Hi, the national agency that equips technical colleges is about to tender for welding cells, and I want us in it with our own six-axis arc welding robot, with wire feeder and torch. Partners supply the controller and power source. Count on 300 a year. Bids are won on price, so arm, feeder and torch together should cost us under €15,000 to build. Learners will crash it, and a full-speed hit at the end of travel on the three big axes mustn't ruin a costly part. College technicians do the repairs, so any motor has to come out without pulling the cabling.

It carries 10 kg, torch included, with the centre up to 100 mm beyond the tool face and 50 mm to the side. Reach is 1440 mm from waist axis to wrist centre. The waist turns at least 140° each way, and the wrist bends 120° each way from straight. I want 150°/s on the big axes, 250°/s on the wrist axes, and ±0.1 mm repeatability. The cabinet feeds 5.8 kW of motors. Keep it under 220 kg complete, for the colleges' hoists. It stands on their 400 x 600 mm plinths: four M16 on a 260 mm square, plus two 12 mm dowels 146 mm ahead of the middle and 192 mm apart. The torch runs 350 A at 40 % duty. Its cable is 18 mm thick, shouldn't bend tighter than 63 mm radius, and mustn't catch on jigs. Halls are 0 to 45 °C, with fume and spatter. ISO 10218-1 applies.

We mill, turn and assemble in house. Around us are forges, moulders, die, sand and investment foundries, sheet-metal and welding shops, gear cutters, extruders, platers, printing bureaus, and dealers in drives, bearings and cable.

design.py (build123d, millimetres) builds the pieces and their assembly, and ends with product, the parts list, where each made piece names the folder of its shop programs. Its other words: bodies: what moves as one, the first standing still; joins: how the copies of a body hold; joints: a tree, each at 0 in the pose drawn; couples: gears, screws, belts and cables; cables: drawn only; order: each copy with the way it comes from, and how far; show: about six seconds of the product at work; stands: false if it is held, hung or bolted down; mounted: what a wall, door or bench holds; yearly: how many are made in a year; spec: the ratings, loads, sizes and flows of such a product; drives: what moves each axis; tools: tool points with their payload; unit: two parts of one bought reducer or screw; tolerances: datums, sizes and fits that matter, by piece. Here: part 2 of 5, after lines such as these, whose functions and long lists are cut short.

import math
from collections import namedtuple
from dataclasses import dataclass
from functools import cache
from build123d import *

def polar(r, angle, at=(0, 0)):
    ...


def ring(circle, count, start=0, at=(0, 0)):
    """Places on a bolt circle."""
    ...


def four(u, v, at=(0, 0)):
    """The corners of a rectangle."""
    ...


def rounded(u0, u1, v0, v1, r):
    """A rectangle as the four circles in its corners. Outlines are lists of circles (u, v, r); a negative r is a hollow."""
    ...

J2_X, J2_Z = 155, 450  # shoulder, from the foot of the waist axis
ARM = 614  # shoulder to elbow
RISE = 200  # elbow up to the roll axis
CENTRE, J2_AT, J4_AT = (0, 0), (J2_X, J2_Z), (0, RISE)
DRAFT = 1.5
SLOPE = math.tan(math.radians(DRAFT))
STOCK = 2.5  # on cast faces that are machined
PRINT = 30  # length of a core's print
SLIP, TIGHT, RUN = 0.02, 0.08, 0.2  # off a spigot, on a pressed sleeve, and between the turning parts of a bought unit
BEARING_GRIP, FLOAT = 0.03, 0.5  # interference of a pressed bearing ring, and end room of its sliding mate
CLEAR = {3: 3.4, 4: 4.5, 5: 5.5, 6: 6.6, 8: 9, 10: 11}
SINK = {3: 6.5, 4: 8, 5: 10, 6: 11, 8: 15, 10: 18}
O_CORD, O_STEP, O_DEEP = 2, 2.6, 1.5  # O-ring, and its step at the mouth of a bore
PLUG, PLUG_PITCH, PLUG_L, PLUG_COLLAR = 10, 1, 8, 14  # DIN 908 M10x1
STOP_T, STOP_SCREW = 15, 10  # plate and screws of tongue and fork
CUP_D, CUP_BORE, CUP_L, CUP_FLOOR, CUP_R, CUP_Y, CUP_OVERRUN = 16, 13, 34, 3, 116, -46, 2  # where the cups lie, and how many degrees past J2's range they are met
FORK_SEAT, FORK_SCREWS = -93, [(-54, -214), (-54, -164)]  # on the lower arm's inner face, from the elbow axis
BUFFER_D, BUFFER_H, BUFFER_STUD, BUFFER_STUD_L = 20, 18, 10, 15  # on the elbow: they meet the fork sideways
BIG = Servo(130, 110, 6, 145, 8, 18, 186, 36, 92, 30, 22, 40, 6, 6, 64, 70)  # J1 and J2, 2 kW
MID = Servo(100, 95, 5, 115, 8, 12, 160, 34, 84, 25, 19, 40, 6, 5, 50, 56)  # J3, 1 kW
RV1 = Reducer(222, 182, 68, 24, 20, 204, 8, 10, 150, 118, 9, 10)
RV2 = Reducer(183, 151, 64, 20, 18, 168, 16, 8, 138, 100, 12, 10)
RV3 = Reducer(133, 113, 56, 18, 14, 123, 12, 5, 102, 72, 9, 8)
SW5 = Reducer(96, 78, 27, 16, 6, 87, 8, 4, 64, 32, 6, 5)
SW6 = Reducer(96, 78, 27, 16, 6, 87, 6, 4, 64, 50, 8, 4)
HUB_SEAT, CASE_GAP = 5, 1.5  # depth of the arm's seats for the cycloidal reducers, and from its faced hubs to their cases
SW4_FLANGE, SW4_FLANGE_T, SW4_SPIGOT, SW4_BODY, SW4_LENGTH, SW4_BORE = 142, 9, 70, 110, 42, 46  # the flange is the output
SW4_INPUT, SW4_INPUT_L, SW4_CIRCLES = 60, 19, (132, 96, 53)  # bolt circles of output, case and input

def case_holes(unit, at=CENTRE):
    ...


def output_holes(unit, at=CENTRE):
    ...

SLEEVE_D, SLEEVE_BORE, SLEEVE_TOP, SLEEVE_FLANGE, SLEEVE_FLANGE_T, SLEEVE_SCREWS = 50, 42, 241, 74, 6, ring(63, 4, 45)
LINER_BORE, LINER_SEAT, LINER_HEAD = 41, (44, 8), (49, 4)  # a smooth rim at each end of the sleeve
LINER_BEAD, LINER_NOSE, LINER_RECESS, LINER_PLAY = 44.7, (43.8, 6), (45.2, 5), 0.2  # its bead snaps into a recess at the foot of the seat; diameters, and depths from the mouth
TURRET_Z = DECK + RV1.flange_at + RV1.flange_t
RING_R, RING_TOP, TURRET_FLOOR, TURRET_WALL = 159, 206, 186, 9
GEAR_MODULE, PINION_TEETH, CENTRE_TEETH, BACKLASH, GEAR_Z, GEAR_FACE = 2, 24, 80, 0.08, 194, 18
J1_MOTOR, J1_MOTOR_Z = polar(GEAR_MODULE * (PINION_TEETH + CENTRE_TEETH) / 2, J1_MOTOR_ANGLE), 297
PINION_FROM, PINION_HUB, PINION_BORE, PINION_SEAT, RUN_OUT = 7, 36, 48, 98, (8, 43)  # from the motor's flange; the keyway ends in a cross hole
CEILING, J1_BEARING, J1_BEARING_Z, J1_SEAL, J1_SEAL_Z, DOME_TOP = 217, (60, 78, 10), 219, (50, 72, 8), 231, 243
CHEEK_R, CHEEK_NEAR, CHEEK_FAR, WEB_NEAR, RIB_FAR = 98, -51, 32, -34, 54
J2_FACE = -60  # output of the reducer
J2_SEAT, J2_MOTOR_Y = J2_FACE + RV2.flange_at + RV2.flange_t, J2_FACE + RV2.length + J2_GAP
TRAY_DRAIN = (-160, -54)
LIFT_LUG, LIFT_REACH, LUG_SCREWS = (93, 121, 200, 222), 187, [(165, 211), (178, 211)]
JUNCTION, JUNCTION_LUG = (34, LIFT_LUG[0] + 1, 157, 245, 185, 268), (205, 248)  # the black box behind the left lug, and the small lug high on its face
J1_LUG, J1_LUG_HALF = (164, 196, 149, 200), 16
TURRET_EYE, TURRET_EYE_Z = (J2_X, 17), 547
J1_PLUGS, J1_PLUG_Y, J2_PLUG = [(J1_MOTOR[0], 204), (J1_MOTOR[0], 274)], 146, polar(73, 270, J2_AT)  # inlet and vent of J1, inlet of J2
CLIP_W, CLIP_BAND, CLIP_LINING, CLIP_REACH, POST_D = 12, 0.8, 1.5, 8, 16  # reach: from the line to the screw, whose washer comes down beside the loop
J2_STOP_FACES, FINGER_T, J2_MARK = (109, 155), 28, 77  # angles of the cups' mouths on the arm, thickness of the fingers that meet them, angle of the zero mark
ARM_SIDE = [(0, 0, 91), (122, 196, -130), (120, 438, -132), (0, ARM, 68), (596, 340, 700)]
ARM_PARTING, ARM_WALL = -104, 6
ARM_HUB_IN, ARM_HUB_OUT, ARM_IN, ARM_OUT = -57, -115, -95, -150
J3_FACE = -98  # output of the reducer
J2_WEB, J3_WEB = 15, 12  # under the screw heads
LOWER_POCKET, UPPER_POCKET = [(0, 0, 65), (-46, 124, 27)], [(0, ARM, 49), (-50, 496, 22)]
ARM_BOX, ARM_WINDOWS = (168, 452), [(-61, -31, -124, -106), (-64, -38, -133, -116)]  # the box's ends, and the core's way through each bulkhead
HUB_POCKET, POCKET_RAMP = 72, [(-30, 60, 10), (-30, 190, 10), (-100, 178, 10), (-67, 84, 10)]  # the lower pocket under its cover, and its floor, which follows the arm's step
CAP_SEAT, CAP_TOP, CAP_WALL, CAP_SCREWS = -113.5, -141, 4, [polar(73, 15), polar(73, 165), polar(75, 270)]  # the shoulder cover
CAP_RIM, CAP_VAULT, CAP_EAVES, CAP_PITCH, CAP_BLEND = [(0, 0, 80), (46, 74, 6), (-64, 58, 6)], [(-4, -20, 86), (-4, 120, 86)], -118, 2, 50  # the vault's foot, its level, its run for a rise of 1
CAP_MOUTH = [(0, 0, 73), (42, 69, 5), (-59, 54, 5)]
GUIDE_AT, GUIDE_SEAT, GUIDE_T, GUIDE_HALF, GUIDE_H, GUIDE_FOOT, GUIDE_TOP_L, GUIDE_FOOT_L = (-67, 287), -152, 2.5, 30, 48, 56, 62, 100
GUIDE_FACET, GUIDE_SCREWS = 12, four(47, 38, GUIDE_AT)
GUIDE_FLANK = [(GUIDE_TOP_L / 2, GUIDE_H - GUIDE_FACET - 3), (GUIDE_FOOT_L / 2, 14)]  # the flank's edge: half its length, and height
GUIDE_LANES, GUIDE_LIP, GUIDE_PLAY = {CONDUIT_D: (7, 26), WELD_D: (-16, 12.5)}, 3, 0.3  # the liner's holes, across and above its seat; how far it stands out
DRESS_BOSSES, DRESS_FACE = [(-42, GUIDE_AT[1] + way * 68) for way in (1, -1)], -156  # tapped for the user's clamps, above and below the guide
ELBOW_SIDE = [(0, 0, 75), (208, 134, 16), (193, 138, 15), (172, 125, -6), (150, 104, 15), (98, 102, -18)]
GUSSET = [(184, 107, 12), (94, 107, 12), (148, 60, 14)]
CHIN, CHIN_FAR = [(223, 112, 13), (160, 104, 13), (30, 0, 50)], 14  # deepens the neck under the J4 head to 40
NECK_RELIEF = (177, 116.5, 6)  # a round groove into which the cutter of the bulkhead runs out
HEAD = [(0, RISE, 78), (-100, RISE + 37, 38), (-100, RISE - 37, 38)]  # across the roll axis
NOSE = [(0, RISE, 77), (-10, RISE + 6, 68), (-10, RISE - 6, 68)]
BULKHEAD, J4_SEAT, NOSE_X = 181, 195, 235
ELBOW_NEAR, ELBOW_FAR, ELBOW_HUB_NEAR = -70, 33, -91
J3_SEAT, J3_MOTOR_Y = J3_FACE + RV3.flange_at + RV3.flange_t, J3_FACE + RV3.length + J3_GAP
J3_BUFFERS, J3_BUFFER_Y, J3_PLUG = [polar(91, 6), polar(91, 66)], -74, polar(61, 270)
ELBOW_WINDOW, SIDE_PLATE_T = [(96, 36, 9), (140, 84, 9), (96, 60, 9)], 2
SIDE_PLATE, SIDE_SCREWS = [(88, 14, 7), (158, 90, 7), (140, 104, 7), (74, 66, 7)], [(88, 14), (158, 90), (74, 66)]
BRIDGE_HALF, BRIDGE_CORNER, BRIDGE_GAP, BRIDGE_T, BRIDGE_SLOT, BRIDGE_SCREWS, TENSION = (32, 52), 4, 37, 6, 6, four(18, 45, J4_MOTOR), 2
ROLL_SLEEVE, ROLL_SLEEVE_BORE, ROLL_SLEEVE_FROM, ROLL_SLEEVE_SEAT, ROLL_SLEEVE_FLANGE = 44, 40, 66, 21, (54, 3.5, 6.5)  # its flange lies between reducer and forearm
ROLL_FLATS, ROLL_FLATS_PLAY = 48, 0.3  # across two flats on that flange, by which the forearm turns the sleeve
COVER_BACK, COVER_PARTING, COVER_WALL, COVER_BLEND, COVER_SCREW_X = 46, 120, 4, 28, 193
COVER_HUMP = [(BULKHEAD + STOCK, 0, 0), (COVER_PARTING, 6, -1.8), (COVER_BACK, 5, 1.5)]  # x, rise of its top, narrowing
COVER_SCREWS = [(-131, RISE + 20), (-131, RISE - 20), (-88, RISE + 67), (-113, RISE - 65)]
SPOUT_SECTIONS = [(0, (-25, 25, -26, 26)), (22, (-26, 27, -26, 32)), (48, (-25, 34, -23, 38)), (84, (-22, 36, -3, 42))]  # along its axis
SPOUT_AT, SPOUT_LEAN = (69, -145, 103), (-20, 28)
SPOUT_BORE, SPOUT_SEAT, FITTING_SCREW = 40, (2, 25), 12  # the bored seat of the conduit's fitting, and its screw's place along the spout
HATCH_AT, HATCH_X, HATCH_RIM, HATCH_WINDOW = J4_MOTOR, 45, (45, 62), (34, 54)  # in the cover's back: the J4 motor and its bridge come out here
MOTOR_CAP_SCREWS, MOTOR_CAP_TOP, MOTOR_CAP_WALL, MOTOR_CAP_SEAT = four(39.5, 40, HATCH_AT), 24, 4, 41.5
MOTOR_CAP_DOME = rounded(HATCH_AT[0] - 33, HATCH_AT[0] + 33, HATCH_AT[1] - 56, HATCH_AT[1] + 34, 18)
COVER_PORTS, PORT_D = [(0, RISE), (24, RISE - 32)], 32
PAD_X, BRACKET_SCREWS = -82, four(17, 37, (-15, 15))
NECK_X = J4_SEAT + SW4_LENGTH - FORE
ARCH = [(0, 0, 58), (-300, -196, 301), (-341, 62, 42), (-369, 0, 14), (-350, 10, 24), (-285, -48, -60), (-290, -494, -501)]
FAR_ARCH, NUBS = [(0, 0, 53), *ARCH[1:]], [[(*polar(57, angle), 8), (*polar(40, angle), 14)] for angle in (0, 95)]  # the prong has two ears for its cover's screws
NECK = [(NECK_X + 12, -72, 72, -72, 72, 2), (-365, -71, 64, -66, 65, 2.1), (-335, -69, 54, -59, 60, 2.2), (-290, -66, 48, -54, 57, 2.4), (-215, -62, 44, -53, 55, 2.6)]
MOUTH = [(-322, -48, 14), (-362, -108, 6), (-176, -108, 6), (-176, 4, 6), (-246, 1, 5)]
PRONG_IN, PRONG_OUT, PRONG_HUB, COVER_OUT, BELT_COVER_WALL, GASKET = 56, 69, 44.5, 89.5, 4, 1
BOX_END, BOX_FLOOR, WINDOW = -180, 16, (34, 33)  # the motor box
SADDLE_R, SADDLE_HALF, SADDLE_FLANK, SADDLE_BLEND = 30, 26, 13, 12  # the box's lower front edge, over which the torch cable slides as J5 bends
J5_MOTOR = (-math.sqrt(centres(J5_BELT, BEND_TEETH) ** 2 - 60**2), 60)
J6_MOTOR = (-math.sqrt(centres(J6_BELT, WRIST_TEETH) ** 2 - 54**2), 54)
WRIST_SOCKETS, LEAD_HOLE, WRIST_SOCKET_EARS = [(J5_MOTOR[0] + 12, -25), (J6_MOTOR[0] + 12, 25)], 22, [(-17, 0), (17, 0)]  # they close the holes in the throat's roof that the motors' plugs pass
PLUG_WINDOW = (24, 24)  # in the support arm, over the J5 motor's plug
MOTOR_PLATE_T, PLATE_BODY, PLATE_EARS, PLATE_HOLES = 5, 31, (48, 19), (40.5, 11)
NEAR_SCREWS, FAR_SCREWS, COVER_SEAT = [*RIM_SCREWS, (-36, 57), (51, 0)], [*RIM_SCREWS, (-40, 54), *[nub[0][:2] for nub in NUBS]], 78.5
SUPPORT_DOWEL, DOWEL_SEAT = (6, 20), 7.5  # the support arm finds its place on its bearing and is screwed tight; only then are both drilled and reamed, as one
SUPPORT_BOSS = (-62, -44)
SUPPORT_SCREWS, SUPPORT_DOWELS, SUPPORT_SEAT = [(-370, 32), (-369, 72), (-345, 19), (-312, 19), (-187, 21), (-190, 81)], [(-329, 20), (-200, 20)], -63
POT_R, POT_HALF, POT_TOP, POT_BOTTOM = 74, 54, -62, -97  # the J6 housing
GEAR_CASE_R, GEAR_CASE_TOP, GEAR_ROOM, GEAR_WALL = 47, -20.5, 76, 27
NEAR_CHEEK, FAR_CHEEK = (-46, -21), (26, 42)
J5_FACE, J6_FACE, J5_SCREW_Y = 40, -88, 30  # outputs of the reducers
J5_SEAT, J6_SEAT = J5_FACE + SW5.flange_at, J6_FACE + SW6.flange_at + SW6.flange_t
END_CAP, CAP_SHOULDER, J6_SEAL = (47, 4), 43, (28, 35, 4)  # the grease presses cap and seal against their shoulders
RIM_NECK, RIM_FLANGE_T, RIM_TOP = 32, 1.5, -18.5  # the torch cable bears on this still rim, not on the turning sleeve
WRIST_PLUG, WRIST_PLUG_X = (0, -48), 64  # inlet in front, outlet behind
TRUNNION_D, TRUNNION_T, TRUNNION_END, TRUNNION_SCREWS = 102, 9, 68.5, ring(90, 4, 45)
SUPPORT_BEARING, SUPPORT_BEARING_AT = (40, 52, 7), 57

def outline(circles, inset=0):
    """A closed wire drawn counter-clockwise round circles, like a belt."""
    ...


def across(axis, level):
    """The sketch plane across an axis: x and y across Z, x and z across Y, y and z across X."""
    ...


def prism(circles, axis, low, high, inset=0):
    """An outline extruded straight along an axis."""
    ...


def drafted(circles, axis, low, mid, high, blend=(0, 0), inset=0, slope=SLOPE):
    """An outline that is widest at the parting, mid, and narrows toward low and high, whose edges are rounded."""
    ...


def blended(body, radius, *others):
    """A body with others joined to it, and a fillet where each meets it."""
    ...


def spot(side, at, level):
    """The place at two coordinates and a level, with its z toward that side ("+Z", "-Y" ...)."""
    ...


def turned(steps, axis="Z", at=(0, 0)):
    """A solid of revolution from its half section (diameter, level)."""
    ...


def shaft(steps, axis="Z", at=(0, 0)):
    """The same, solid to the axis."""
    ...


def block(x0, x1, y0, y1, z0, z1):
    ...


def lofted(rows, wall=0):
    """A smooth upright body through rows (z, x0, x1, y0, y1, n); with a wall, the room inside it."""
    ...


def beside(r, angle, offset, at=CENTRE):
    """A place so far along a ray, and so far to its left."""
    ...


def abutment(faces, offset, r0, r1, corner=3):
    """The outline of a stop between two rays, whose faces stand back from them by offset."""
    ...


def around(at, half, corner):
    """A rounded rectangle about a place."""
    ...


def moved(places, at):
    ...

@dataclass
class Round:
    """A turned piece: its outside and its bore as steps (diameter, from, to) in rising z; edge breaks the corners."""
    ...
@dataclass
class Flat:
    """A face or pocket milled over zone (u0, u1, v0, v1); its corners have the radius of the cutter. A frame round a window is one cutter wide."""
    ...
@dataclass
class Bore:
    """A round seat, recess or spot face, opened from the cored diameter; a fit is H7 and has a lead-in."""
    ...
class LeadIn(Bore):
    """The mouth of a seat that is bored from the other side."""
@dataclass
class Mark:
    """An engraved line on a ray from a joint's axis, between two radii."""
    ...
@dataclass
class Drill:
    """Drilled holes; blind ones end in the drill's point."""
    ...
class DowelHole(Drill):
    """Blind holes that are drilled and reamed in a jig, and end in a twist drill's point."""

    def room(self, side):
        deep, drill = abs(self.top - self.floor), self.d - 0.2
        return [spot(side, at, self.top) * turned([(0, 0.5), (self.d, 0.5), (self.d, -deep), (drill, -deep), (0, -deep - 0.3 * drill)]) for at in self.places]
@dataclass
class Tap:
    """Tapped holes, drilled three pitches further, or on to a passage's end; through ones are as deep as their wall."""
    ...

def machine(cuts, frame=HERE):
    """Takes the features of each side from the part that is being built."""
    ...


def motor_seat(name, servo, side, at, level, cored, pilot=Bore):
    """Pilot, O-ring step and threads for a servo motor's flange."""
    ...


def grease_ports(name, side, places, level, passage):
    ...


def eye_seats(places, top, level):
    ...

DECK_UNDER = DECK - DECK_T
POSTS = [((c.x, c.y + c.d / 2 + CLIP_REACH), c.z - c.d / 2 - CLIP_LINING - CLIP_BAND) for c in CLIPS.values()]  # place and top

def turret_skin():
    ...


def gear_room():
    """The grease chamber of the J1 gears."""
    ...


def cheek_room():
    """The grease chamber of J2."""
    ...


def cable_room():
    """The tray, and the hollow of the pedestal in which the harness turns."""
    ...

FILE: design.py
TURRET_CUTS = {
    "-Z": [Bore("underside", [CENTRE], 2 * RING_R + 4, TURRET_Z - 6, TURRET_Z, RV1.body - 6),
           Flat("foot of the stop lug", (J1_LUG[0] - 2, J1_LUG[1] + 8, -45, 45), J1_LUG[2] - 3, J1_LUG[2]),
           Bore("J1 reducer pilot", [CENTRE], RV1.body, TURRET_Z, TURRET_Z + 17, RV1.body - 6, fit=True),
           Bore("bearing seat", [CENTRE], J1_BEARING[1] + SLIP, CEILING, J1_BEARING_Z + J1_BEARING[2] + FLOAT, J1_SEAL[1] - 6, fit=True),
           Bore("seal seat", [CENTRE], J1_SEAL[1], J1_BEARING_Z + J1_BEARING[2] + FLOAT, J1_SEAL_Z + J1_SEAL[2], SLEEVE_D + 7, fit=True),
           Drill("drain of the tray", [TRAY_DRAIN], 8, 172, TURRET_FLOOR),
           Mark("zero of J1", CENTRE, 90, (RING_R - 12, RING_R + 2), TURRET_Z),
           Tap("J1 reducer screws", case_holes(RV1), RV1.screw, TURRET_Z, 18)],
    "+Z": [Flat("clearance for the J1 motor", (-60, 1, 10, 80), 320, J1_MOTOR_Z + 6, 20),
           Flat("J1 motor face", (-170, 1, 10, 170), J1_MOTOR_Z + 6, J1_MOTOR_Z, 20),
           *motor_seat("J1 motor", BIG, "+Z", J1_MOTOR, J1_MOTOR_Z, 62),
           *[Bore("seat of a clip", [at], POST_D + 2, top + STOCK, top) for at, top in POSTS],
           *eye_seats([TURRET_EYE], J2_Z + CHEEK_R + 1, TURRET_EYE_Z),
           *[Tap("clip screw", [at], 5, top, 9) for at, top in POSTS]],
    "-Y": [Bore("recess for the J2 reducer", [J2_AT], RV2.flange + 1.5, CHEEK_NEAR - 3, J2_SEAT - STOCK, RV2.flange - 5),
           Bore("J2 reducer seat", [J2_AT], RV2.flange + 1.5, J2_SEAT - STOCK, J2_SEAT, RV2.body - 6),
           Bore("J2 reducer pilot", [J2_AT], RV2.body, J2_SEAT, J2_FACE + RV2.length + 6, RV2.body - 6, fit=True),
           Bore("J2 motor pilot", [J2_AT], BIG.pilot, J2_FACE + RV2.length + 10, J2_MOTOR_Y + STOCK + 0.5, BIG.pilot - 8, fit=True),  # in one set-up with the reducer's
           Mark("zero of J2", J2_AT, J2_MARK, (CHEEK_R - 7, CHEEK_R + 3), CHEEK_NEAR),
           Tap("J2 reducer screws", case_holes(RV2, J2_AT), RV2.screw, J2_SEAT, 15)],
    "+Y": [Bore("clearance in the rib", [J2_AT], 182, RIB_FAR, J2_MOTOR_Y + STOCK, 140),
           Bore("J2 motor face", [J2_AT], 182, J2_MOTOR_Y + STOCK, J2_MOTOR_Y, BIG.pilot - 8),
           *motor_seat("J2 motor", BIG, "+Y", J2_AT, J2_MOTOR_Y, BIG.pilot, LeadIn),
           Tap("J2 inlet", [J2_PLUG], PLUG, J2_MOTOR_Y, PLUG_L + 2, PLUG_PITCH, 25),
           *grease_ports("J1", "+Y", J1_PLUGS, J1_PLUG_Y, 40),
           Flat("seat of the junction box", (JUNCTION[1] - 30, JUNCTION[1], 180, 244), LIFT_REACH, JUNCTION[2] - 1, 20)],
    "+X": [Bore("lug screw faces", LUG_SCREWS, 12, LIFT_LUG[1] + 1, LIFT_LUG[1] - 2),
           Drill("lug screws", LUG_SCREWS, CLEAR[5], LIFT_LUG[1] - 2, LIFT_LUG[0])],
}


def make_turret():
    with BuildPart() as turret:
        add(turret_skin())
        for room in (gear_room(), cheek_room(), cable_room()):
            add(room, mode=Mode.SUBTRACT)
        machine(TURRET_CUTS)
    return turret.part


# ================================================================ lower arm
J2_LUG = abutment(J2_STOP_FACES, CUP_L, CUP_R - 10, CUP_R + 10)
CUP_SEATS = [spot("-Y", beside(CUP_R, angle, way * CUP_L), CUP_Y) * Rot(0, 0, angle) * Rot(way * (90 + DRAFT), 0, 0) for angle, way in zip(J2_STOP_FACES, (1, -1))]  # on its drafted faces
CUP_TAPS, FORK_TAPS = [Tap("cup screw", [CENTRE], 5, 0, 9)], moved(FORK_SCREWS, (0, ARM))
J2_HUB, J3_HUB, MARK_FACE = J2_FACE + HUB_SEAT, J3_FACE + HUB_SEAT, -59  # faced hubs, and the pad of the zero mark


def arm_body(inset, blend):
    """The arm's side view, cut to its front view, which steps outward above the shoulder; blend rounds the outer and the inner edges."""
    front = [(ARM_HUB_IN - 10, -130, 10), (ARM_HUB_IN - 60, 84, 60), (ARM_IN + 130, 210, -130), (ARM_IN - 10, 720, 10),
             (ARM_OUT + 10, 720, 10), (ARM_OUT + 110, 196, 110), (ARM_HUB_OUT - 50, 84, -50), (ARM_HUB_OUT + 10, -130, 10)]
    body = (drafted(ARM_SIDE, "Y", -170, ARM_PARTING, -40, inset=inset) & prism(front, "X", -150, 150, inset)).solid()
    for radius, way in zip(blend, (-1, 1)):
        cheeks = [f for f in body.faces() if f.normal_at(0.5, 0.5).Y * way > 0.5 and f.geom_type in (GeomType.PLANE, GeomType.CYLINDER) and abs(f.normal_at(0.5, 0.5).X) < 1e-6]
        edges = [e for f in cheeks for e in f.edges()]
        body = body.fillet(radius, [e for e in edges if sum(e.is_same(other) for other in edges) == 1])
    return body


@cache
def arm_skin():
    gx, gz = GUIDE_AT
    pad = drafted(rounded(gx - 59, gx + 60, gz - 53, gz + 53, 12), "Y", GUIDE_SEAT - STOCK, ARM_PARTING, ARM_IN + 2, blend=(0, 5))  # for the conduit guide
    seat = drafted([(*at, 12) for at in FORK_TAPS], "Y", ARM_IN - 3, ARM_IN - 3, FORK_SEAT + STOCK)  # for the fork of J3
    stop = drafted(J2_LUG, "Y", ARM_PARTING, ARM_PARTING, CUP_Y + CUP_D / 2 + 0.5, inset=(ARM_PARTING - CUP_Y) * SLOPE)  # carries the cups of J2
    mark = drafted([(*polar(110, J2_MARK), 8), (*polar(80, J2_MARK), 11)], "Y", -106, -104, MARK_FACE, blend=(1, 2))
    with BuildPart() as arm:
        add(blended(blended(arm_body(0, (10, 6)), 4, pad), 2, mark, seat))
        add(stop)
        add([drafted([(*at, unit.body / 2 + 4)], "Y", face - 6, face - 6, face + STOCK) for at, unit, face in ((CENTRE, RV2, J2_HUB), ((0, ARM), RV3, J3_HUB))])
        add([drafted([(*at, 9)], "Y", DRESS_FACE - STOCK, ARM_OUT + 4, ARM_OUT + 4, blend=(1, 0)) for at in DRESS_BOSSES])
    return arm.part


@cache
def arm_room():
    """The box in the arm's middle, and the pockets over both bolt circles."""
    floor = J2_FACE - J2_WEB - STOCK
    with BuildPart() as pocket:
        add(drafted([(0, 0, HUB_POCKET)], "Y", CAP_SEAT - 4, CAP_SEAT - 4, floor, blend=(0, 4)))
        add([drafted([(*at, 7)], "Y", -120, -70, -70) for at in CAP_SCREWS], mode=Mode.SUBTRACT)
        add(drafted(LOWER_POCKET, "Y", -170, -170, floor, blend=(0, 4), inset=0.5))
        add(prism(POCKET_RAMP, "X", -150, 150), mode=Mode.SUBTRACT)
    with BuildPart() as room:
        add(arm_body(ARM_WALL, (6, 2)) & prism(rounded(-170, -40, *ARM_BOX, 4), "X", -150, 150))
        add([prism([(x, z, 12)], "Y", -160, -134) for x, z in GUIDE_SCREWS], mode=Mode.SUBTRACT)
        add(prism([(*at, 11) for at in FORK_TAPS], "Y", FORK_SEAT - 18, ARM_IN), mode=Mode.SUBTRACT)
        add([prism(rounded(*window, 8), "Z", z - 30, z + 30) for window, z in zip(ARM_WINDOWS, ARM_BOX)])
        add(pocket.part)
        add(drafted(UPPER_POCKET, "Y", -170, -170, J3_FACE - J3_WEB - STOCK, blend=(0, 3), inset=-1.5))
    return room.part


ARM_CUTS = {
    "+Y": [Bore("J2 hub", [CENTRE], RV2.body + 12, J2_HUB + STOCK, J2_HUB),
           Bore("J3 hub", [(0, ARM)], RV3.body + 12, J3_HUB + STOCK, J3_HUB),
           Flat("seat of the stop fork", (FORK_TAPS[0][0] - 18, FORK_TAPS[0][0] + 18, FORK_TAPS[0][1] - 18, FORK_TAPS[1][1] + 18), FORK_SEAT + STOCK, FORK_SEAT),
           Tap("stop fork screws", FORK_TAPS, STOP_SCREW, FORK_SEAT, 18, through=True),
           Bore("J2 seat", [CENTRE], RV2.output, J2_HUB, J2_FACE, fit=True),
           Bore("J3 seat", [(0, ARM)], RV3.output, J3_HUB, J3_FACE, fit=True),
           Mark("zero of J2", CENTRE, J2_MARK, (CHEEK_R, 120), MARK_FACE),
           Mark("zero of J3", (0, ARM), 90, (RV3.output / 2 + 4, RV3.body / 2 + 6), J3_HUB),
           Drill("J2 screws", output_holes(RV2), CLEAR[RV2.out_screw], J2_FACE, J2_FACE - J2_WEB - STOCK),
           Drill("J3 screws", output_holes(RV3, (0, ARM)), CLEAR[RV3.out_screw], J3_FACE, J3_FACE - J3_WEB - STOCK)],
    "-Y": [Flat("seat of the shoulder cover", (-125, 105, -105, 86), ARM_HUB_OUT, CAP_SEAT),
           Flat("seat of the conduit guide", (GUIDE_AT[0] - 82, GUIDE_AT[0] + 70, GUIDE_AT[1] - 57, GUIDE_AT[1] + 57), GUIDE_SEAT - STOCK - 0.5, GUIDE_SEAT),
           Bore("J2 screw face", [CENTRE], 122, J2_FACE - J2_WEB - STOCK - 1, J2_FACE - J2_WEB),
           Bore("J3 screw face", [(0, ARM)], 90, J3_FACE - J3_WEB - STOCK - 1, J3_FACE - J3_WEB),
           Bore("faces of the clamp bosses", DRESS_BOSSES, 22, DRESS_FACE - STOCK, DRESS_FACE),
           Tap("clamp bosses", DRESS_BOSSES, 6, DRESS_FACE, 13, through=True),
           Tap("J2 grease outlet", [CENTRE], PLUG, J2_FACE - J2_WEB, PLUG_L + 2, PLUG_PITCH, J2_WEB + 1),
           Tap("J3 grease outlet", [(0, ARM)], PLUG, J3_FACE - J3_WEB, PLUG_L + 2, PLUG_PITCH, J3_WEB + 1),
           Tap("shoulder cover screws", CAP_SCREWS, 4, CAP_SEAT, 9),
           Tap("guide screws", GUIDE_SCREWS, 6, GUIDE_SEAT, 11)],
}


def make_lower_arm():
    with BuildPart() as arm:
        add(arm_skin())
        add(arm_room(), mode=Mode.SUBTRACT)
        machine(ARM_CUTS)
        for seat in CUP_SEATS:
            machine({"+Z": CUP_TAPS}, seat)
    return arm.part


def cap_vault(wall):
    """The shoulder cover's top, or its ceiling: a flat crown that rolls over into sloping flanks."""
    rim = CAP_SEAT + STOCK + 1
    return drafted(CAP_VAULT, "Y", CAP_TOP + wall, rim, rim, blend=(CAP_BLEND - wall, 0), inset=(CAP_EAVES - rim) * CAP_PITCH + wall * math.hypot(1, CAP_PITCH), slope=CAP_PITCH)


@cache
def shoulder_cover_casting():
    """The skin and the room of a vaulted shell over the J2 screws."""
    rim = CAP_SEAT + STOCK
    with BuildPart() as skin:
        add(drafted(CAP_RIM, "Y", CAP_TOP - 1, rim, rim, inset=-0.1) & cap_vault(0))
        add([drafted([(*at, 6.5)], "Y", CAP_SEAT - 6, rim, rim) for at in CAP_SCREWS[:2]])
    with BuildPart() as room:
        add(drafted(CAP_MOUTH, "Y", CAP_TOP, rim + 0.1, rim + 0.1, inset=-1) & cap_vault(CAP_WALL))
        add([drafted([(*at, r)], "Y", CAP_TOP, CAP_TOP, rim + 1, slope=2 * SLOPE) for at, r in zip(CAP_SCREWS, (8, 8, 11))], mode=Mode.SUBTRACT)
    return skin.part, room.part


SHOULDER_COVER_CUTS = {"+Y": [Flat("rim", (-170, 120, -100, 100), CAP_SEAT + STOCK + 0.5, CAP_SEAT, 80)],
                       "-Y": [Bore("screw pockets", CAP_SCREWS[:2], SINK[4], CAP_TOP, CAP_SEAT - 4), Bore("notch for the lowest screw", CAP_SCREWS[2:], 14, CAP_TOP, CAP_SEAT - 4),
                              Drill("screws", CAP_SCREWS, CLEAR[4], CAP_SEAT - 4, CAP_SEAT)]}


def make_shoulder_cover():
    skin, room = shoulder_cover_casting()
    with BuildPart() as cover:
        add(skin)
        add(room, mode=Mode.SUBTRACT)
        machine(SHOULDER_COVER_CUTS)
    return cover.part


def guide_section(inset, foot):
    """The hat's section, so far inside its outer face, as the circles of its bends; its sides go down to foot."""
    t = GUIDE_T
    side, top, back = GUIDE_HALF - 2 * t, GUIDE_H - 2 * t, GUIDE_FACET - 2 * t * math.tan(math.pi / 8)
    return [(way * x, z, 2 * t - inset) for way in (1, -1) for x, z in [(side, foot), (side, top - back), (side - back, top)][::way]]


def guide_flanks(more=0):
    """The hat from the side: its flanks narrow toward the top."""
    edge = [(half + more, z) for half, z in [(GUIDE_FOOT_L / 2, 0), *GUIDE_FLANK[::-1], (GUIDE_TOP_L / 2, GUIDE_H)]]
    return Solid.extrude(across("X", -GUIDE_FOOT) * Face(Wire.make_polygon([*edge, *[(-y, z) for y, z in edge[::-1]]])), (2 * GUIDE_FOOT, 0, 0))


def make_guide_liner():
    """Keeps conduit and welding cable off the hat's edges and off the arm, in holes with flared mouths; lips over the hat's ends hold it."""
    end, top, inside = GUIDE_TOP_L / 2 + GUIDE_LIP, GUIDE_FLANK[0][1], GUIDE_HALF - GUIDE_T - GUIDE_PLAY
    with BuildPart() as liner:
        add(prism(guide_section(GUIDE_T + GUIDE_PLAY, -10), "Y", -GUIDE_FOOT_L, GUIDE_FOOT_L) & guide_flanks(GUIDE_LIP))
        for way in (1, -1):
            add(prism(guide_section(0, -10), "Y", *sorted((way * (GUIDE_TOP_L / 2 + GUIDE_PLAY), way * end))) & block(-inside, inside, -end, end, top + 1, GUIDE_H))
            add(block(2 - inside, inside - 2, *sorted((way * end, way * GUIDE_FOOT_L)), 0, GUIDE_H), mode=Mode.SUBTRACT)  # only cheeks go on along the flanks
        for d, (x, z) in GUIDE_LANES.items():
            r, flare = d / 2 + 0.5, 1.2
            with BuildSketch(Plane.XY.shift_origin((x, 0, 0)).offset(z)) as hole:
                with BuildLine():
                    Polyline((r + flare, end), (0, end), (0, -end), (r + flare, -end))
                    Line((r, 6 - end), (r, end - 6))
                    for way in (1, -1):
                        TangentArc((r, way * (end - 6)), (r + flare, way * end), tangent=(0, way))
                make_face()
            revolve(hole.sketch, Axis((x, 0, z), (0, 1, 0)), mode=Mode.SUBTRACT)
    return liner.part


def make_conduit_guide():
    """A bent hat with faceted corners, over the liner: feet on z = 0, the conduit along y."""
    t, half = GUIDE_T, GUIDE_HALF
    with BuildPart() as guide:
        with BuildSketch(Plane.XZ) as hat:
            add(Face(outline(guide_section(0, -10))))
            Rectangle(2 * GUIDE_FOOT, t, align=(Align.CENTER, Align.MIN))
            add(Face(outline(guide_section(t, -10))), mode=Mode.SUBTRACT)
            Rectangle(2 * GUIDE_FOOT, GUIDE_H, align=(Align.CENTER, Align.MIN), mode=Mode.INTERSECT)
            for x, z, radius in ((half - t, 0, 2 * t), (half, t, t)):
                fillet(hat.vertices().filter_by(lambda v: abs(abs(v.X) - x) < 0.01 and abs(v.Y - z) < 0.01), radius)
        extrude(amount=GUIDE_FOOT_L / 2, both=True)
        add(guide_flanks(), mode=Mode.INTERSECT)
        with Locations(*[(x - GUIDE_AT[0], z - GUIDE_AT[1], t) for x, z in GUIDE_SCREWS]):
            Hole(CLEAR[6] / 2)
    return guide.part


# ================================================================ elbow
SW4_OUTPUT_HOLES, SW4_CASE_HOLES, SW4_INPUT_HOLES = ring(SW4_CIRCLES[0], 12, 15), ring(SW4_CIRCLES[1], 8, 22.5), ring(SW4_CIRCLES[2], 6)
SPOUT = Pos(*SPOUT_AT) * Rot(*SPOUT_LEAN, 0)
J4_CASE_SCREWS = [(y, z + RISE) for y, z in SW4_CASE_HOLES]


@cache
def elbow_skin():
    with BuildPart() as elbow:
        head = Solid.make_loft([across("X", x) * outline(c) for x, c in ((BULKHEAD - 10, HEAD), (BULKHEAD + 18, HEAD), (NOSE_X + 5, NOSE))], ruled=True)
        add(head & drafted(rounded(BULKHEAD - 6, NOSE_X + 4, 100, 300, 6), "Y", -150, 0, 100))
        column, gusset = drafted(ELBOW_SIDE, "Y", ELBOW_NEAR, 0, ELBOW_FAR + 2, blend=(12, 4)), drafted(GUSSET, "Y", ELBOW_NEAR - 8, 0, ELBOW_FAR - 4, blend=(9, 4))
        pad = drafted(rounded(PAD_X - 4, -50, -36, 66, 6), "Y", -54, 0, 24, blend=(3, 3))  # for the feeder's bracket
        add(blended(column, 6, gusset, drafted([(0, 0, 74)], "Y", ELBOW_HUB_NEAR, 0, -10), pad))
        for x, z in J3_BUFFERS:
            add(drafted([(x, z, 13), (0.6 * x, 0.6 * z, 14)], "Y", J3_BUFFER_Y - 2, 0, 20, blend=(0, 4), inset=-1))
        add(drafted(rounded(190, NOSE_X + 4, RISE + 60, RISE + 87, 4), "Y", -48, 0, 12, blend=(3, 3)))  # pad of the zero mark
        add(drafted(CHIN, "Y", ELBOW_NEAR + 1, 0, CHIN_FAR, blend=(10, 10)))
        add([drafted([NECK_RELIEF], "Y", 0 if way > 0 else -90, 0, 90 if way > 0 else 0, slope=-SLOPE / 3) for way in (1, -1)], mode=Mode.SUBTRACT)
    return elbow.part

@cache
def elbow_rooms():
    """The J3 grease chamber, the J4 bore and the hollow of the column."""
    back = J3_FACE + RV3.length + 2
    hub = shaft([(RV3.flange - 5, ELBOW_HUB_NEAR - PRINT), (RV3.flange - 5, J3_SEAT - STOCK), (RV3.body - 6, J3_SEAT - STOCK), (RV3.body - 6, back - 2), (132, back + 3), (132, 2), (124, 6),
                 (MID.pilot - 8, 6), (MID.pilot - 8, ELBOW_FAR + PRINT)], "Y")
    nose = shaft([(74, BULKHEAD - 6 - PRINT), (74, J4_SEAT + STOCK), (SW4_BODY - 6, J4_SEAT + STOCK), (SW4_BODY - 6, NOSE_X + 4 + PRINT)], "X", J4_AT)
    with BuildPart() as column:
        add(drafted([(66, -16, 8), (160, 84, 8), (146, 98, 8), (134, 98, 8), (106, 88, -8), (30, 62, 8)], "Y", ELBOW_NEAR + 9, 0, ELBOW_FAR - 13, blend=(5, 5), slope=0))
        add(prism([(0, 0, 75)], "Y", -80, 40), mode=Mode.SUBTRACT)
        add([prism([(x, z, 12)], "Y", -80, -48) for x, z in J3_BUFFERS], mode=Mode.SUBTRACT)
        add(prism(ELBOW_WINDOW, "Y", 0, ELBOW_FAR + PRINT))
    return hub, nose, column.part


ELBOW_CUTS = {
    "-Y": [Bore("recess for the J3 reducer", [CENTRE], RV3.flange + 1.5, ELBOW_HUB_NEAR, J3_SEAT - STOCK, RV3.flange - 5),
           Bore("J3 reducer seat", [CENTRE], RV3.flange + 1.5, J3_SEAT - STOCK, J3_SEAT, RV3.body - 6),
           Bore("J3 reducer pilot", [CENTRE], RV3.body, J3_SEAT, J3_FACE + RV3.length + 5, RV3.body - 6, fit=True),
           Bore("J3 motor pilot", [CENTRE], MID.pilot, 6, ELBOW_FAR + 2.5, MID.pilot - 8, fit=True),  # in one set-up with the reducer's
           Mark("zero of J3", CENTRE, 90, (RV3.flange / 2 - 1, 75), ELBOW_HUB_NEAR),
           Bore("buffer faces", J3_BUFFERS, 32, J3_BUFFER_Y - 2, J3_BUFFER_Y),
           Tap("J3 reducer screws", case_holes(RV3), RV3.screw, J3_SEAT, 13),
           Tap("buffer studs", J3_BUFFERS, BUFFER_STUD, J3_BUFFER_Y, BUFFER_STUD_L + 1)],
    "+Y": [Flat("face of the side plate", (40, 185, -25, 116), ELBOW_FAR + 2, ELBOW_FAR, 20),
           Bore("J3 motor face", [CENTRE], 154, ELBOW_FAR + 2, J3_MOTOR_Y, MID.pilot - 8),
           *motor_seat("J3 motor", MID, "+Y", CENTRE, J3_MOTOR_Y, MID.pilot, LeadIn),
           Tap("J3 inlet", [J3_PLUG], PLUG, J3_MOTOR_Y, PLUG_L + 2, PLUG_PITCH, 30),
           Tap("side plate screws", SIDE_SCREWS, 4, ELBOW_FAR, 8)],
    "+X": [Bore("nose", [J4_AT], 204, NOSE_X + 4, NOSE_X, SW4_BODY - 6),
           Bore("recess for the J4 flange", [J4_AT], SW4_FLANGE + 3, NOSE_X, NOSE_X - 14, SW4_BODY - 6),
           Bore("J4 reducer seat", [J4_AT], SW4_BODY, NOSE_X - 14, J4_SEAT, 74, fit=True),
           Bore("cover screw pockets", COVER_SCREWS, SINK[4], NOSE_X - 4, COVER_SCREW_X),
           Mark("zero of J4", J4_AT, 90, (SW4_FLANGE / 2, 89), NOSE_X),
           Drill("cover screws", COVER_SCREWS, CLEAR[4], COVER_SCREW_X, BULKHEAD - 6),
           Drill("J4 reducer screws", J4_CASE_SCREWS, CLEAR[5], J4_SEAT, BULKHEAD - 6)],
    "-X": [Flat("bulkhead", (-150, 90, RISE - 80.5, RISE + 90), BULKHEAD - 6, BULKHEAD, 20),
           Flat("pad of the feeder's bracket", (-70, 40, -48, 78), PAD_X - 4, PAD_X, 20),
           Tap("motor bridge screws", BRIDGE_SCREWS, 5, BULKHEAD, 11),
           Tap("bracket screws", BRACKET_SCREWS, 6, PAD_X, 12)],
}


def make_elbow():
    with BuildPart() as elbow:
        add(elbow_skin())
        add(list(elbow_rooms()), mode=Mode.SUBTRACT)
        machine(ELBOW_CUTS)
    return elbow.part


def hump(wall):
    """The body of the elbow cover, or the room inside it."""
    sections = []
    for x, rise, narrowing in COVER_HUMP:
        circles = [(y, z + rise * (k == 1), r) for k, (y, z, r) in enumerate(HEAD)]
        sections.append(across("X", max(x, COVER_BACK + wall)) * outline(circles, narrowing + wall))
    body = Solid.make_loft(sections, ruled=True)
    return body.fillet(COVER_BLEND - wall, body.faces().sort_by(Axis.X)[0].edges())


@cache
def elbow_cover_skin():
    """A cup over the J4 drive, with a spout for the conduit."""
    with BuildPart() as cover:
        spout = SPOUT * Solid.make_loft([across("Z", s) * outline(rounded(*zone, 21)) for s, zone in SPOUT_SECTIONS])
        add(blended(hump(0), 20, spout))
        add(drafted(around(HATCH_AT, HATCH_RIM, 14), "X", HATCH_X - STOCK, COVER_BACK + COVER_BLEND, COVER_BACK + COVER_BLEND, inset=-1))
    return cover.part


@cache
def elbow_cover_room():
    with BuildPart() as room:
        add(hump(COVER_WALL))
        for at, outward in zip(COVER_SCREWS, (180, 180, 90, 245)):  # bosses that run into the wall
            add(prism([(*at, 5.5), (*polar(8, outward, at), 9)], "X", BULKHEAD - 16, BULKHEAD + 5), mode=Mode.SUBTRACT)
        add(prism(around(HATCH_AT, HATCH_RIM, 14), "X", HATCH_X, HATCH_X + 13), mode=Mode.SUBTRACT)
        add(prism(around(HATCH_AT, HATCH_WINDOW, 6), "X", HATCH_X - STOCK - 1, COVER_BACK + COVER_BLEND))
        add(SPOUT * shaft([(SPOUT_BORE - 6, -1), (SPOUT_BORE - 6, SPOUT_SECTIONS[1][0] + 1)]))
        add(SPOUT * Solid.make_loft([across("Z", s) * outline(rounded(*zone, 21), COVER_WALL + 1) for s, zone in SPOUT_SECTIONS[1:]], ruled=True))
        add([prism([(*at, PORT_D / 2)], "X", COVER_BACK - 1, COVER_BACK + 20) for at in COVER_PORTS])  # torch cable; leads of the feeder and the J3 motor
    return room.part


ELBOW_COVER_CUTS = {"+X": [Flat("rim", (-230, 110, RISE - 100, RISE + 100), BULKHEAD + STOCK, BULKHEAD, 80),
                           Flat("gate dressed off", (78.8, 102, RISE - 30, RISE + 30), COVER_PARTING + 40, COVER_PARTING - 14, 20),
                           Tap("screws", COVER_SCREWS, 4, BULKHEAD, 10)],
                    "-X": [Flat("seat of the motor cap", (HATCH_AT[0] - 56, HATCH_AT[0] + 54, RISE - 72, RISE + 72), HATCH_X - STOCK, HATCH_X),
                           Tap("motor cap screws", MOTOR_CAP_SCREWS, 4, HATCH_X, 8)]}
SPOUT_CUTS = {"-Z": [Bore("mouth", [CENTRE], 64, 0, SPOUT_SEAT[0], SPOUT_BORE - 6), Bore("seat of the fitting", [CENTRE], SPOUT_BORE, *SPOUT_SEAT, SPOUT_BORE - 6, fit=True)],
              "-X": [Tap("set screw", [(0, FITTING_SCREW)], 4, SPOUT_SECTIONS[1][1][0] - 1, 8, through=True)]}


def make_elbow_cover():
    with BuildPart() as cover:
        add(elbow_cover_skin())
        add(elbow_cover_room(), mode=Mode.SUBTRACT)
        machine(ELBOW_COVER_CUTS)
        machine(SPOUT_CUTS, SPOUT)
    return cover.part


@cache
def motor_cap_casting():
    """The skin and the room of the cap over the J4 motor's encoder and plug."""
    dome, rim = MOTOR_CAP_DOME, HATCH_X + STOCK
    with BuildPart() as skin:
        add(blended(drafted(around(HATCH_AT, HATCH_RIM, 14), "X", HATCH_X - MOTOR_CAP_WALL - 1, rim, rim), 1.5, drafted(dome, "X", MOTOR_CAP_TOP, HATCH_X, HATCH_X, blend=(10, 0))))
    return skin.part, drafted(dome, "X", MOTOR_CAP_TOP + MOTOR_CAP_WALL, rim + 1, rim + 1, blend=(10 - MOTOR_CAP_WALL, 0), inset=MOTOR_CAP_WALL - 0.2)


MOTOR_CAP_CUTS = {"+X": [Flat("rim", (HATCH_AT[0] - 130, HATCH_AT[0] + 80, RISE - 85, RISE + 85), HATCH_X + STOCK + 0.5, HATCH_X, 80)],
                  "-X": [Bore("screw faces", MOTOR_CAP_SCREWS, SINK[4], HATCH_X - MOTOR_CAP_WALL - 2, MOTOR_CAP_SEAT),
                         Drill("screws", MOTOR_CAP_SCREWS, CLEAR[4], MOTOR_CAP_SEAT, HATCH_X)]}


def make_j4_motor_cap():
    skin, room = motor_cap_casting()
    with BuildPart() as cap:
        add(skin)
        add(room, mode=Mode.SUBTRACT)
        machine(MOTOR_CAP_CUTS)
    return cap.part


# ================================================================ forearm
def plate_zones(at, play):
    """The two rectangles of a motor plate, with play round them."""
    return [(at[0] - u - play - TENSION, at[0] + u + play + TENSION, at[1] - v - play, at[1] + v + play) for u, v in ((PLATE_BODY, PLATE_BODY), PLATE_EARS)]


@cache
def forearm_skin():
    with BuildPart() as forearm:
        add(drafted(FAR_ARCH, "Y", -PRONG_IN - STOCK, 0, PRONG_OUT + STOCK, inset=-PRONG_OUT * SLOPE))
        add([drafted(nub, "Y", 0, 0, PRONG_OUT + STOCK, inset=-PRONG_OUT * SLOPE) for nub in NUBS])
        add(Location(Plane((0, 0, 0), x_dir=(0, 0, 1), z_dir=(1, 0, 0))) * lofted([(x, z0, z1, -y1, -y0, n) for x, z0, z1, y0, y1, n in NECK]))
        add(prism([(0, 0, 74)], "X", NECK_X - 10, -380) & drafted(rounded(NECK_X - 4, -385, -100, 100, 4), "Y", -80, 0, 80))
    return forearm.part


def saddle_room():
    """Rounds the motor box's lower front edge between two flanks, which keep the torch cable on it."""
    x, z, d, half = BOX_END - SADDLE_R, BOX_FLOOR + SADDLE_R, 2 * SADDLE_R, SADDLE_HALF + SADDLE_FLANK
    saddle = shaft([(d + 2 * SADDLE_FLANK, -half), (d, -SADDLE_HALF), (d, SADDLE_HALF), (d + 2 * SADDLE_FLANK, half)], "Y", (x, z))
    return block(x, BOX_END, -half, half, BOX_FLOOR, z) - saddle.fillet(SADDLE_BLEND, saddle.edges().filter_by(GeomType.CIRCLE).group_by(SortBy.RADIUS)[0])


@cache
def forearm_room():
    """The throat and the saddle for the torch cable, the gap beside the prong, and the motors' windows with a hole for each lead."""
    with BuildPart() as room:
        add(shaft([(80, -384), (96, -372), (92, -170)], "X", (0, -8)) & block(-400, -100, -48, 48, -80, BOX_FLOOR))
        add(shaft([(ROLL_SLEEVE_BORE - 2, NECK_X - 4 - PRINT), (ROLL_SLEEVE_BORE - 2, -380), (28, -358)], "X"))
        add(prism(MOUTH, "Y", -80, 80) - prism(FAR_ARCH, "Y", PRONG_IN, 90, inset=-3))
        add(block(BOX_END, 80, -80, PRONG_IN, -100, 120) - shaft([(106, PRONG_HUB), (109, PRONG_IN + 1)], "Y"))
        add(saddle_room())
        add(prism([(0, 0, SW5.body / 2 - 3)], "Y", 40, PRONG_OUT + PRINT))
        for (x, z), socket in zip((J5_MOTOR, J6_MOTOR), WRIST_SOCKETS):
            add(prism(rounded(x - WINDOW[0], x + WINDOW[0], z - WINDOW[1], z + WINDOW[1], 6), "Y", -PRONG_IN - PRINT, PRONG_OUT + PRINT))
            add(prism([(*socket, LEAD_HOLE / 2)], "Z", 5, z))
    return room.part


ROLL_POCKET = (ROLL_SLEEVE_FLANGE[0] + 1) / 2, (ROLL_FLATS + ROLL_FLATS_PLAY) / 2
FOREARM_CUTS = {
    "+Y": [Flat("rim", (-385, 150, -80, 130), PRONG_OUT + 4, PRONG_OUT, 63),
           *[Flat("seat of the J5 motor plate", zone, PRONG_OUT, PRONG_IN, 10) for zone in plate_zones(J5_MOTOR, 1)],
           Bore("recess for the J5 reducer", [CENTRE], SW5.flange + 1, PRONG_OUT, J5_SEAT, SW5.body - 6),
           Bore("J5 reducer pilot", [CENTRE], SW5.body, J5_SEAT, PRONG_HUB - 1, SW5.body - 6, fit=True),
           Tap("J5 reducer screws", case_holes(SW5), SW5.screw, J5_SEAT, 13),
           Tap("motor plate screws", four(*PLATE_HOLES, J5_MOTOR), 4, PRONG_IN, 9),
           Tap("cover screws", FAR_SCREWS, 4, PRONG_OUT, 8)],
    "-Y": [Flat("seat of the support arm", (-384.5, -160, -17, 120), -PRONG_OUT - 2, -PRONG_IN, 20),
           Mark("zero of J5", CENTRE, 90, (44, 56), PRONG_HUB),
           Tap("support arm screws", SUPPORT_SCREWS, 5, -PRONG_IN, 11),
           Tap("motor plate screws", four(*PLATE_HOLES, J6_MOTOR), 4, -PRONG_IN, 9)],
    "-X": [Bore("flange", [CENTRE], 156, NECK_X - 4, NECK_X, ROLL_SLEEVE_BORE - 2),
           Bore("J4 pilot", [CENTRE], SW4_SPIGOT, NECK_X, NECK_X + 4, ROLL_SLEEVE_BORE - 2, fit=True),
           Flat("pocket for the sleeve's flange", (-ROLL_POCKET[0], ROLL_POCKET[0], -ROLL_POCKET[1], ROLL_POCKET[1]), NECK_X + 4, NECK_X + ROLL_SLEEVE_FLANGE[2], 12),
           Bore("sleeve seat", [CENTRE], ROLL_SLEEVE, NECK_X + ROLL_SLEEVE_FLANGE[2], NECK_X + ROLL_SLEEVE_SEAT, ROLL_SLEEVE_BORE - 2, fit=True),
           Mark("zero of J4", CENTRE, 90, (SW4_FLANGE / 2 - 2, 77), NECK_X),
           Tap("J4 output screws", SW4_OUTPUT_HOLES, 5, NECK_X, 13)],
}
DOWEL_HOLES = [DowelHole("dowel holes", SUPPORT_DOWELS, SUPPORT_DOWEL[0], -PRONG_OUT, DOWEL_SEAT + 1 - PRONG_IN, blind=True, ream=True)]  # through the support arm into the forearm
ROOF_TAPS = [Tap("socket screws", moved(WRIST_SOCKET_EARS, at), 4, BOX_FLOOR, z - WINDOW[1] - BOX_FLOOR, through=True) for at, (_, z) in zip(WRIST_SOCKETS, (J5_MOTOR, J6_MOTOR))]


def make_forearm():
    with BuildPart() as forearm:
        add(forearm_skin())
        add(forearm_room(), mode=Mode.SUBTRACT)
        machine({**FOREARM_CUTS, "-Z": ROOF_TAPS})
        machine({"-Y": DOWEL_HOLES})
    return forearm.part


@cache
def support_casting():
    inner, outer = STOCK - PRONG_IN, -PRONG_OUT - STOCK
    with BuildPart() as support:
        add(drafted(ARCH, "Y", outer, inner, inner, inset=-0.4))
        add(drafted([(*SUPPORT_BOSS, 8), (SUPPORT_BOSS[0] + 6, SUPPORT_BOSS[1] + 14, 10)], "Y", outer, inner, inner))
        add([drafted(rounded(*zone, 6), "Y", outer - 1, outer - 1, inner + 1) for zone in plate_zones(J6_MOTOR, 2)], mode=Mode.SUBTRACT)
        add([drafted(hole, "Y", outer - 1, outer - 1, inner + 1) for hole in ([(0, 0, SUPPORT_BEARING[1] / 2 - 5)], around(moved([J5_MOTOR], (-2, 0))[0], PLUG_WINDOW, 10))], mode=Mode.SUBTRACT)
    return support.part


SUPPORT_CUTS = {
    "+Y": [Flat("joint face", (-470, 100, -80, 130), STOCK + 0.5 - PRONG_IN, -PRONG_IN, 80),
           Bore("bearing seat", [CENTRE], SUPPORT_BEARING[1] - BEARING_GRIP, -PRONG_IN, -SUPPORT_BEARING_AT - SUPPORT_BEARING[2], SUPPORT_BEARING[1] - 11, fit=True),
           Bore("clearance for the inner ring", [CENTRE], SUPPORT_BEARING[1] - 4, -SUPPORT_BEARING_AT - SUPPORT_BEARING[2], -PRONG_OUT - STOCK, SUPPORT_BEARING[1] - 11),
           Drill("screws", SUPPORT_SCREWS, CLEAR[5], -PRONG_IN, -PRONG_OUT - STOCK)],
    "-Y": [Flat("face for the cover", (-470, 100, -80, 130), -PRONG_OUT - STOCK, -PRONG_OUT, 80),
           Bore("screw pockets", SUPPORT_SCREWS, SINK[5], -PRONG_OUT, SUPPORT_SEAT),
           Tap("cover screws and boss", [*NEAR_SCREWS, SUPPORT_BOSS], 4, -PRONG_OUT, 8)],
}


def make_support_arm():
    with BuildPart() as support:
        add(support_casting())
        machine(SUPPORT_CUTS)
        machine({"-Y": DOWEL_HOLES})
    return support.part


@cache
def belt_cover_casting(way):
    """The skin and the room of the cover on the right (-1) or on the left (1) of the forearm."""
    arch, screws, rim, wall = *((FAR_ARCH, FAR_SCREWS) if way > 0 else (ARCH, NEAR_SCREWS)), PRONG_OUT - STOCK, BELT_COVER_WALL
    with BuildPart() as skin:
        add(drafted(arch, "Y", rim, rim, COVER_OUT, blend=(0, 10)))
        if way > 0:
            add([drafted(nub, "Y", rim, rim, COVER_OUT - 6, blend=(0, 3)) for nub in NUBS])
    with BuildPart() as room:
        add(drafted(arch, "Y", rim - 1, rim - 1, COVER_OUT - wall, blend=(0, 10 - wall), inset=wall))
        add([drafted([(x, z, 6)], "Y", rim - 2, COVER_OUT, COVER_OUT, slope=2 * SLOPE) for x, z in screws], mode=Mode.SUBTRACT)
    return [shape if way > 0 else mirror(shape, Plane.XZ, mode=Mode.PRIVATE) for shape in (skin.part, room.part)]


def belt_cover_cuts(way):
    inner, outer, screws = ("-Y", "+Y", FAR_SCREWS) if way > 0 else ("+Y", "-Y", NEAR_SCREWS)
    return {inner: [Flat("rim", (-470, 100, -80, 130), way * (PRONG_OUT - STOCK - 0.5), way * (PRONG_OUT + GASKET), 80)],
            outer: [Bore("screw pockets", screws, SINK[4], way * COVER_OUT, way * COVER_SEAT), Drill("screws", screws, CLEAR[4], way * COVER_SEAT, way * (PRONG_OUT + GASKET))]}


def belt_cover(way):
    skin, room = belt_cover_casting(way)
    with BuildPart() as cover:
        add(skin)
        add(room, mode=Mode.SUBTRACT)
        machine(belt_cover_cuts(way))
    return cover.part


def make_right_belt_cover():
    return belt_cover(-1)


def make_left_belt_cover():
    return belt_cover(1)


def cover_gasket(outlines, screws):
    """Seals a belt cover's rim against fume and dust."""
    with BuildPart() as gasket:
        with BuildSketch(mode=Mode.PRIVATE) as room:
            add(Face(outline(outlines[0], BELT_COVER_WALL + 0.5)))
            with Locations(*screws):
                Circle(7, mode=Mode.SUBTRACT)
        with BuildSketch() as flat:
            add([Face(outline(circles)) for circles in outlines])
            add(room.sketch, mode=Mode.SUBTRACT)
            with Locations(*screws):
                Circle(CLEAR[4] / 2, mode=Mode.SUBTRACT)
        extrude(flat.sketch, amount=GASKET)
    return gasket.part


def make_right_cover_gasket():
    return cover_gasket([ARCH], NEAR_SCREWS)


def make_left_cover_gasket():
    return cover_gasket([FAR_ARCH, *NUBS], FAR_SCREWS)


# ================================================================ wrist
@cache
def wrist_skin():
    with BuildPart() as wrist:
        pot = prism([(0, 0, POT_R)], "Z", -110, -50) & drafted(rounded(-POT_HALF, POT_HALF, POT_BOTTOM - 4, POT_TOP + 1, 6), "X", -80, 0, 80)
        case = shaft([(2 * GEAR_CASE_R + 30, -70), (2 * GEAR_CASE_R + 4, -40), (2 * GEAR_CASE_R - 18, -16)]) & drafted(rounded(-44, 43, -80, GEAR_CASE_TOP + 1, 4), "X", -70, 0, 70)
        boss = drafted([(*WRIST_PLUG, 13), (0, -64, 17)], "X", -WRIST_PLUG_X - 2, 0, WRIST_PLUG_X + 2, blend=(3, 3))  # for the grease plugs
        add(blended(pot.solid(), 4, case.solid(), boss))
        for r, y0, y1 in ((53, NEAR_CHEEK[0] - 3.5, NEAR_CHEEK[1] + 1), (51, FAR_CHEEK[0] - 1, FAR_CHEEK[1] + 3.5)):
            add(prism([(0, 0, r), (9 - r, -66, 6), (r - 9, -66, 6)], "Y", y0 - 5, y1 + 5) & drafted(rounded(y0, y1, -90, 90, 4), "X", -70, 0, 70))
    return wrist.part


@cache
def wrist_room():
    """The cored bores of J6 and of its mitre gears."""
    with BuildPart() as room:
        add(shaft([(SW6.flange - 4, POT_BOTTOM - 4 - PRINT), (SW6.flange - 4, J6_SEAT - STOCK), (GEAR_ROOM - 6, J6_SEAT - STOCK), (GEAR_ROOM - 6, -GEAR_WALL - STOCK)]))
        add(shaft([(GEAR_ROOM - 6, NEAR_CHEEK[0] - 4 - PRINT), (GEAR_ROOM - 6, -GEAR_WALL - STOCK)], "Y"))
    return room.part


RIM_AT = J6_SEAL[2] - GEAR_WALL
WRIST_CUTS = {
    "-Z": [Bore("underside", [CENTRE], 2 * POT_R + 6, POT_BOTTOM - 4, POT_BOTTOM, SW6.flange - 4),
           Bore("recess for the J6 reducer", [CENTRE], SW6.flange + 2, POT_BOTTOM, J6_SEAT - STOCK, SW6.flange - 4),
           Bore("J6 reducer seat", [CENTRE], SW6.flange + 2, J6_SEAT - STOCK, J6_SEAT, GEAR_ROOM - 6),
           Bore("gear room", [CENTRE], GEAR_ROOM, J6_SEAT, -GEAR_WALL - STOCK, GEAR_ROOM - 6),
           Bore("roof of the gear room", [CENTRE], GEAR_ROOM, -GEAR_WALL - STOCK, -GEAR_WALL),
           Bore("J6 reducer pilot", [CENTRE], SW6.body, J6_SEAT, J6_FACE + SW6.length + 1, GEAR_ROOM, fit=True),
           Bore("seal seat", [CENTRE], J6_SEAL[1], -GEAR_WALL, RIM_AT + RIM_FLANGE_T, fit=True),
           Bore("neck of the cable rim", [CENTRE], RIM_NECK + 0.2, RIM_AT + RIM_FLANGE_T, GEAR_CASE_TOP + 2),
           Mark("zero of J6", CENTRE, 0, (SW6.flange / 2, POT_R + 2), POT_BOTTOM),
           Tap("J6 reducer screws", case_holes(SW6), SW6.screw, J6_SEAT, 8)],
    "-Y": [Bore("trunnion face", [CENTRE], 112, NEAR_CHEEK[0] - 3.5, NEAR_CHEEK[0], GEAR_ROOM - 6),
           Bore("O-ring step", [CENTRE], GEAR_ROOM + 2 * O_STEP, NEAR_CHEEK[0], NEAR_CHEEK[0] + O_DEEP, GEAR_ROOM - 6),
           Bore("trunnion pilot", [CENTRE], GEAR_ROOM, NEAR_CHEEK[0] + O_DEEP, -GEAR_WALL - STOCK, GEAR_ROOM - 6, fit=True),
           Bore("floor of the gear room", [CENTRE], GEAR_ROOM - 1, -GEAR_WALL - STOCK, -GEAR_WALL),
           Bore("end cap seat", [CENTRE], END_CAP[0], -GEAR_WALL, END_CAP[1] - GEAR_WALL, fit=True),
           Bore("way to the J5 screws", [CENTRE], CAP_SHOULDER, END_CAP[1] - GEAR_WALL, NEAR_CHEEK[1] + 2),
           Bore("J5 screw pockets", output_holes(SW5), SINK[SW5.out_screw], FAR_CHEEK[0] - 2, J5_SCREW_Y),
           Tap("trunnion screws", TRUNNION_SCREWS, 4, NEAR_CHEEK[0], 9)],
    "+Y": [Bore("face toward the prong", [CENTRE], 114, FAR_CHEEK[1] + 3.5, FAR_CHEEK[1]),
           Bore("J5 seat", [CENTRE], SW5.output, FAR_CHEEK[1], J5_FACE, fit=True),
           Mark("zero of J5", CENTRE, 90, (42, 54), FAR_CHEEK[1]),
           Drill("J5 screws", output_holes(SW5), CLEAR[SW5.out_screw], J5_FACE, J5_SCREW_Y)],
    "+X": grease_ports("inlet", "+X", [WRIST_PLUG], WRIST_PLUG_X, 29),
    "-X": grease_ports("outlet", "-X", [WRIST_PLUG], -WRIST_PLUG_X, 29),
}


def make_wrist():
    with BuildPart() as wrist:
        add(wrist_skin())
        add(wrist_room(), mode=Mode.SUBTRACT)
        machine(WRIST_CUTS)
    return wrist.part


def turned_piece(shape, cuts=None):
    with BuildPart() as piece:
        add(shape.solid())
        machine(cuts or {})
    return piece.part


SLEEVE_L, SLEEVE_GROOVE = SLEEVE_TOP - DECK_UNDER, (SLEEVE_D - 2 * O_DEEP, 7, 7 + O_STEP)
J1_SLEEVE = Round([(SLEEVE_FLANGE, -SLEEVE_FLANGE_T, 0), (SLEEVE_D - SLIP, 0, SLEEVE_L)],
                  [(LINER_SEAT[0], -SLEEVE_FLANGE_T, LINER_SEAT[1] - SLEEVE_FLANGE_T), (SLEEVE_BORE, LINER_SEAT[1] - SLEEVE_FLANGE_T, SLEEVE_L - LINER_SEAT[1]),
                   (LINER_SEAT[0], SLEEVE_L - LINER_SEAT[1], SLEEVE_L)], 0.8)
SLEEVE_RECESSES = [(LINER_RECESS[0], LINER_RECESS[1] - SLEEVE_FLANGE_T, LINER_SEAT[1] - SLEEVE_FLANGE_T), (LINER_RECESS[0], SLEEVE_L - LINER_SEAT[1], SLEEVE_L - LINER_RECESS[1])]
J1_SLEEVE_CUTS = {"-Z": [Drill("screws", SLEEVE_SCREWS, CLEAR[5], -SLEEVE_FLANGE_T, 0)]}


def make_j1_sleeve():
    with BuildPart() as sleeve:
        add(J1_SLEEVE.solid())
        d, low, high = SLEEVE_GROOVE
        add(turned([(d, low), (SLEEVE_FLANGE, low), (SLEEVE_FLANGE, high), (d, high)]), mode=Mode.SUBTRACT)
        add([shaft([(d, low), (d, high)]) for d, low, high in SLEEVE_RECESSES], mode=Mode.SUBTRACT)
        machine(J1_SLEEVE_CUTS)
    return sleeve.part


LINER = Round([(LINER_NOSE[0], 0.5 - LINER_SEAT[1], -LINER_NOSE[1]), (LINER_BEAD, -LINER_NOSE[1], 0), (LINER_HEAD[0], 0, LINER_HEAD[1])],
              [(LINER_BORE, 0.5 - LINER_SEAT[1], LINER_HEAD[1])], 0.3, 3)
LINER_NECK = (LINER_SEAT[0] + TIGHT, -LINER_RECESS[1] - LINER_PLAY, 0)


def make_j1_liner():
    with BuildPart() as liner:
        add(LINER.solid())
        d, low, high = LINER_NECK
        add(turned([(d, low), (LINER_HEAD[0], low), (LINER_HEAD[0], high), (d, high)]), mode=Mode.SUBTRACT)
    return liner.part


PINION_TEETH_AT = (J1_MOTOR_Z - GEAR_Z - GEAR_FACE - 2, J1_MOTOR_Z - GEAR_Z + 2)
PINION = Round([(PINION_HUB, PINION_FROM, PINION_TEETH_AT[0]), (GEAR_MODULE * (PINION_TEETH + 2), *PINION_TEETH_AT)],
               [(BIG.shaft, PINION_FROM, PINION_BORE), (CLEAR[BIG.end_screw], PINION_BORE, PINION_SEAT), (SINK[BIG.end_screw], PINION_SEAT, PINION_TEETH_AT[1])], 0.8)
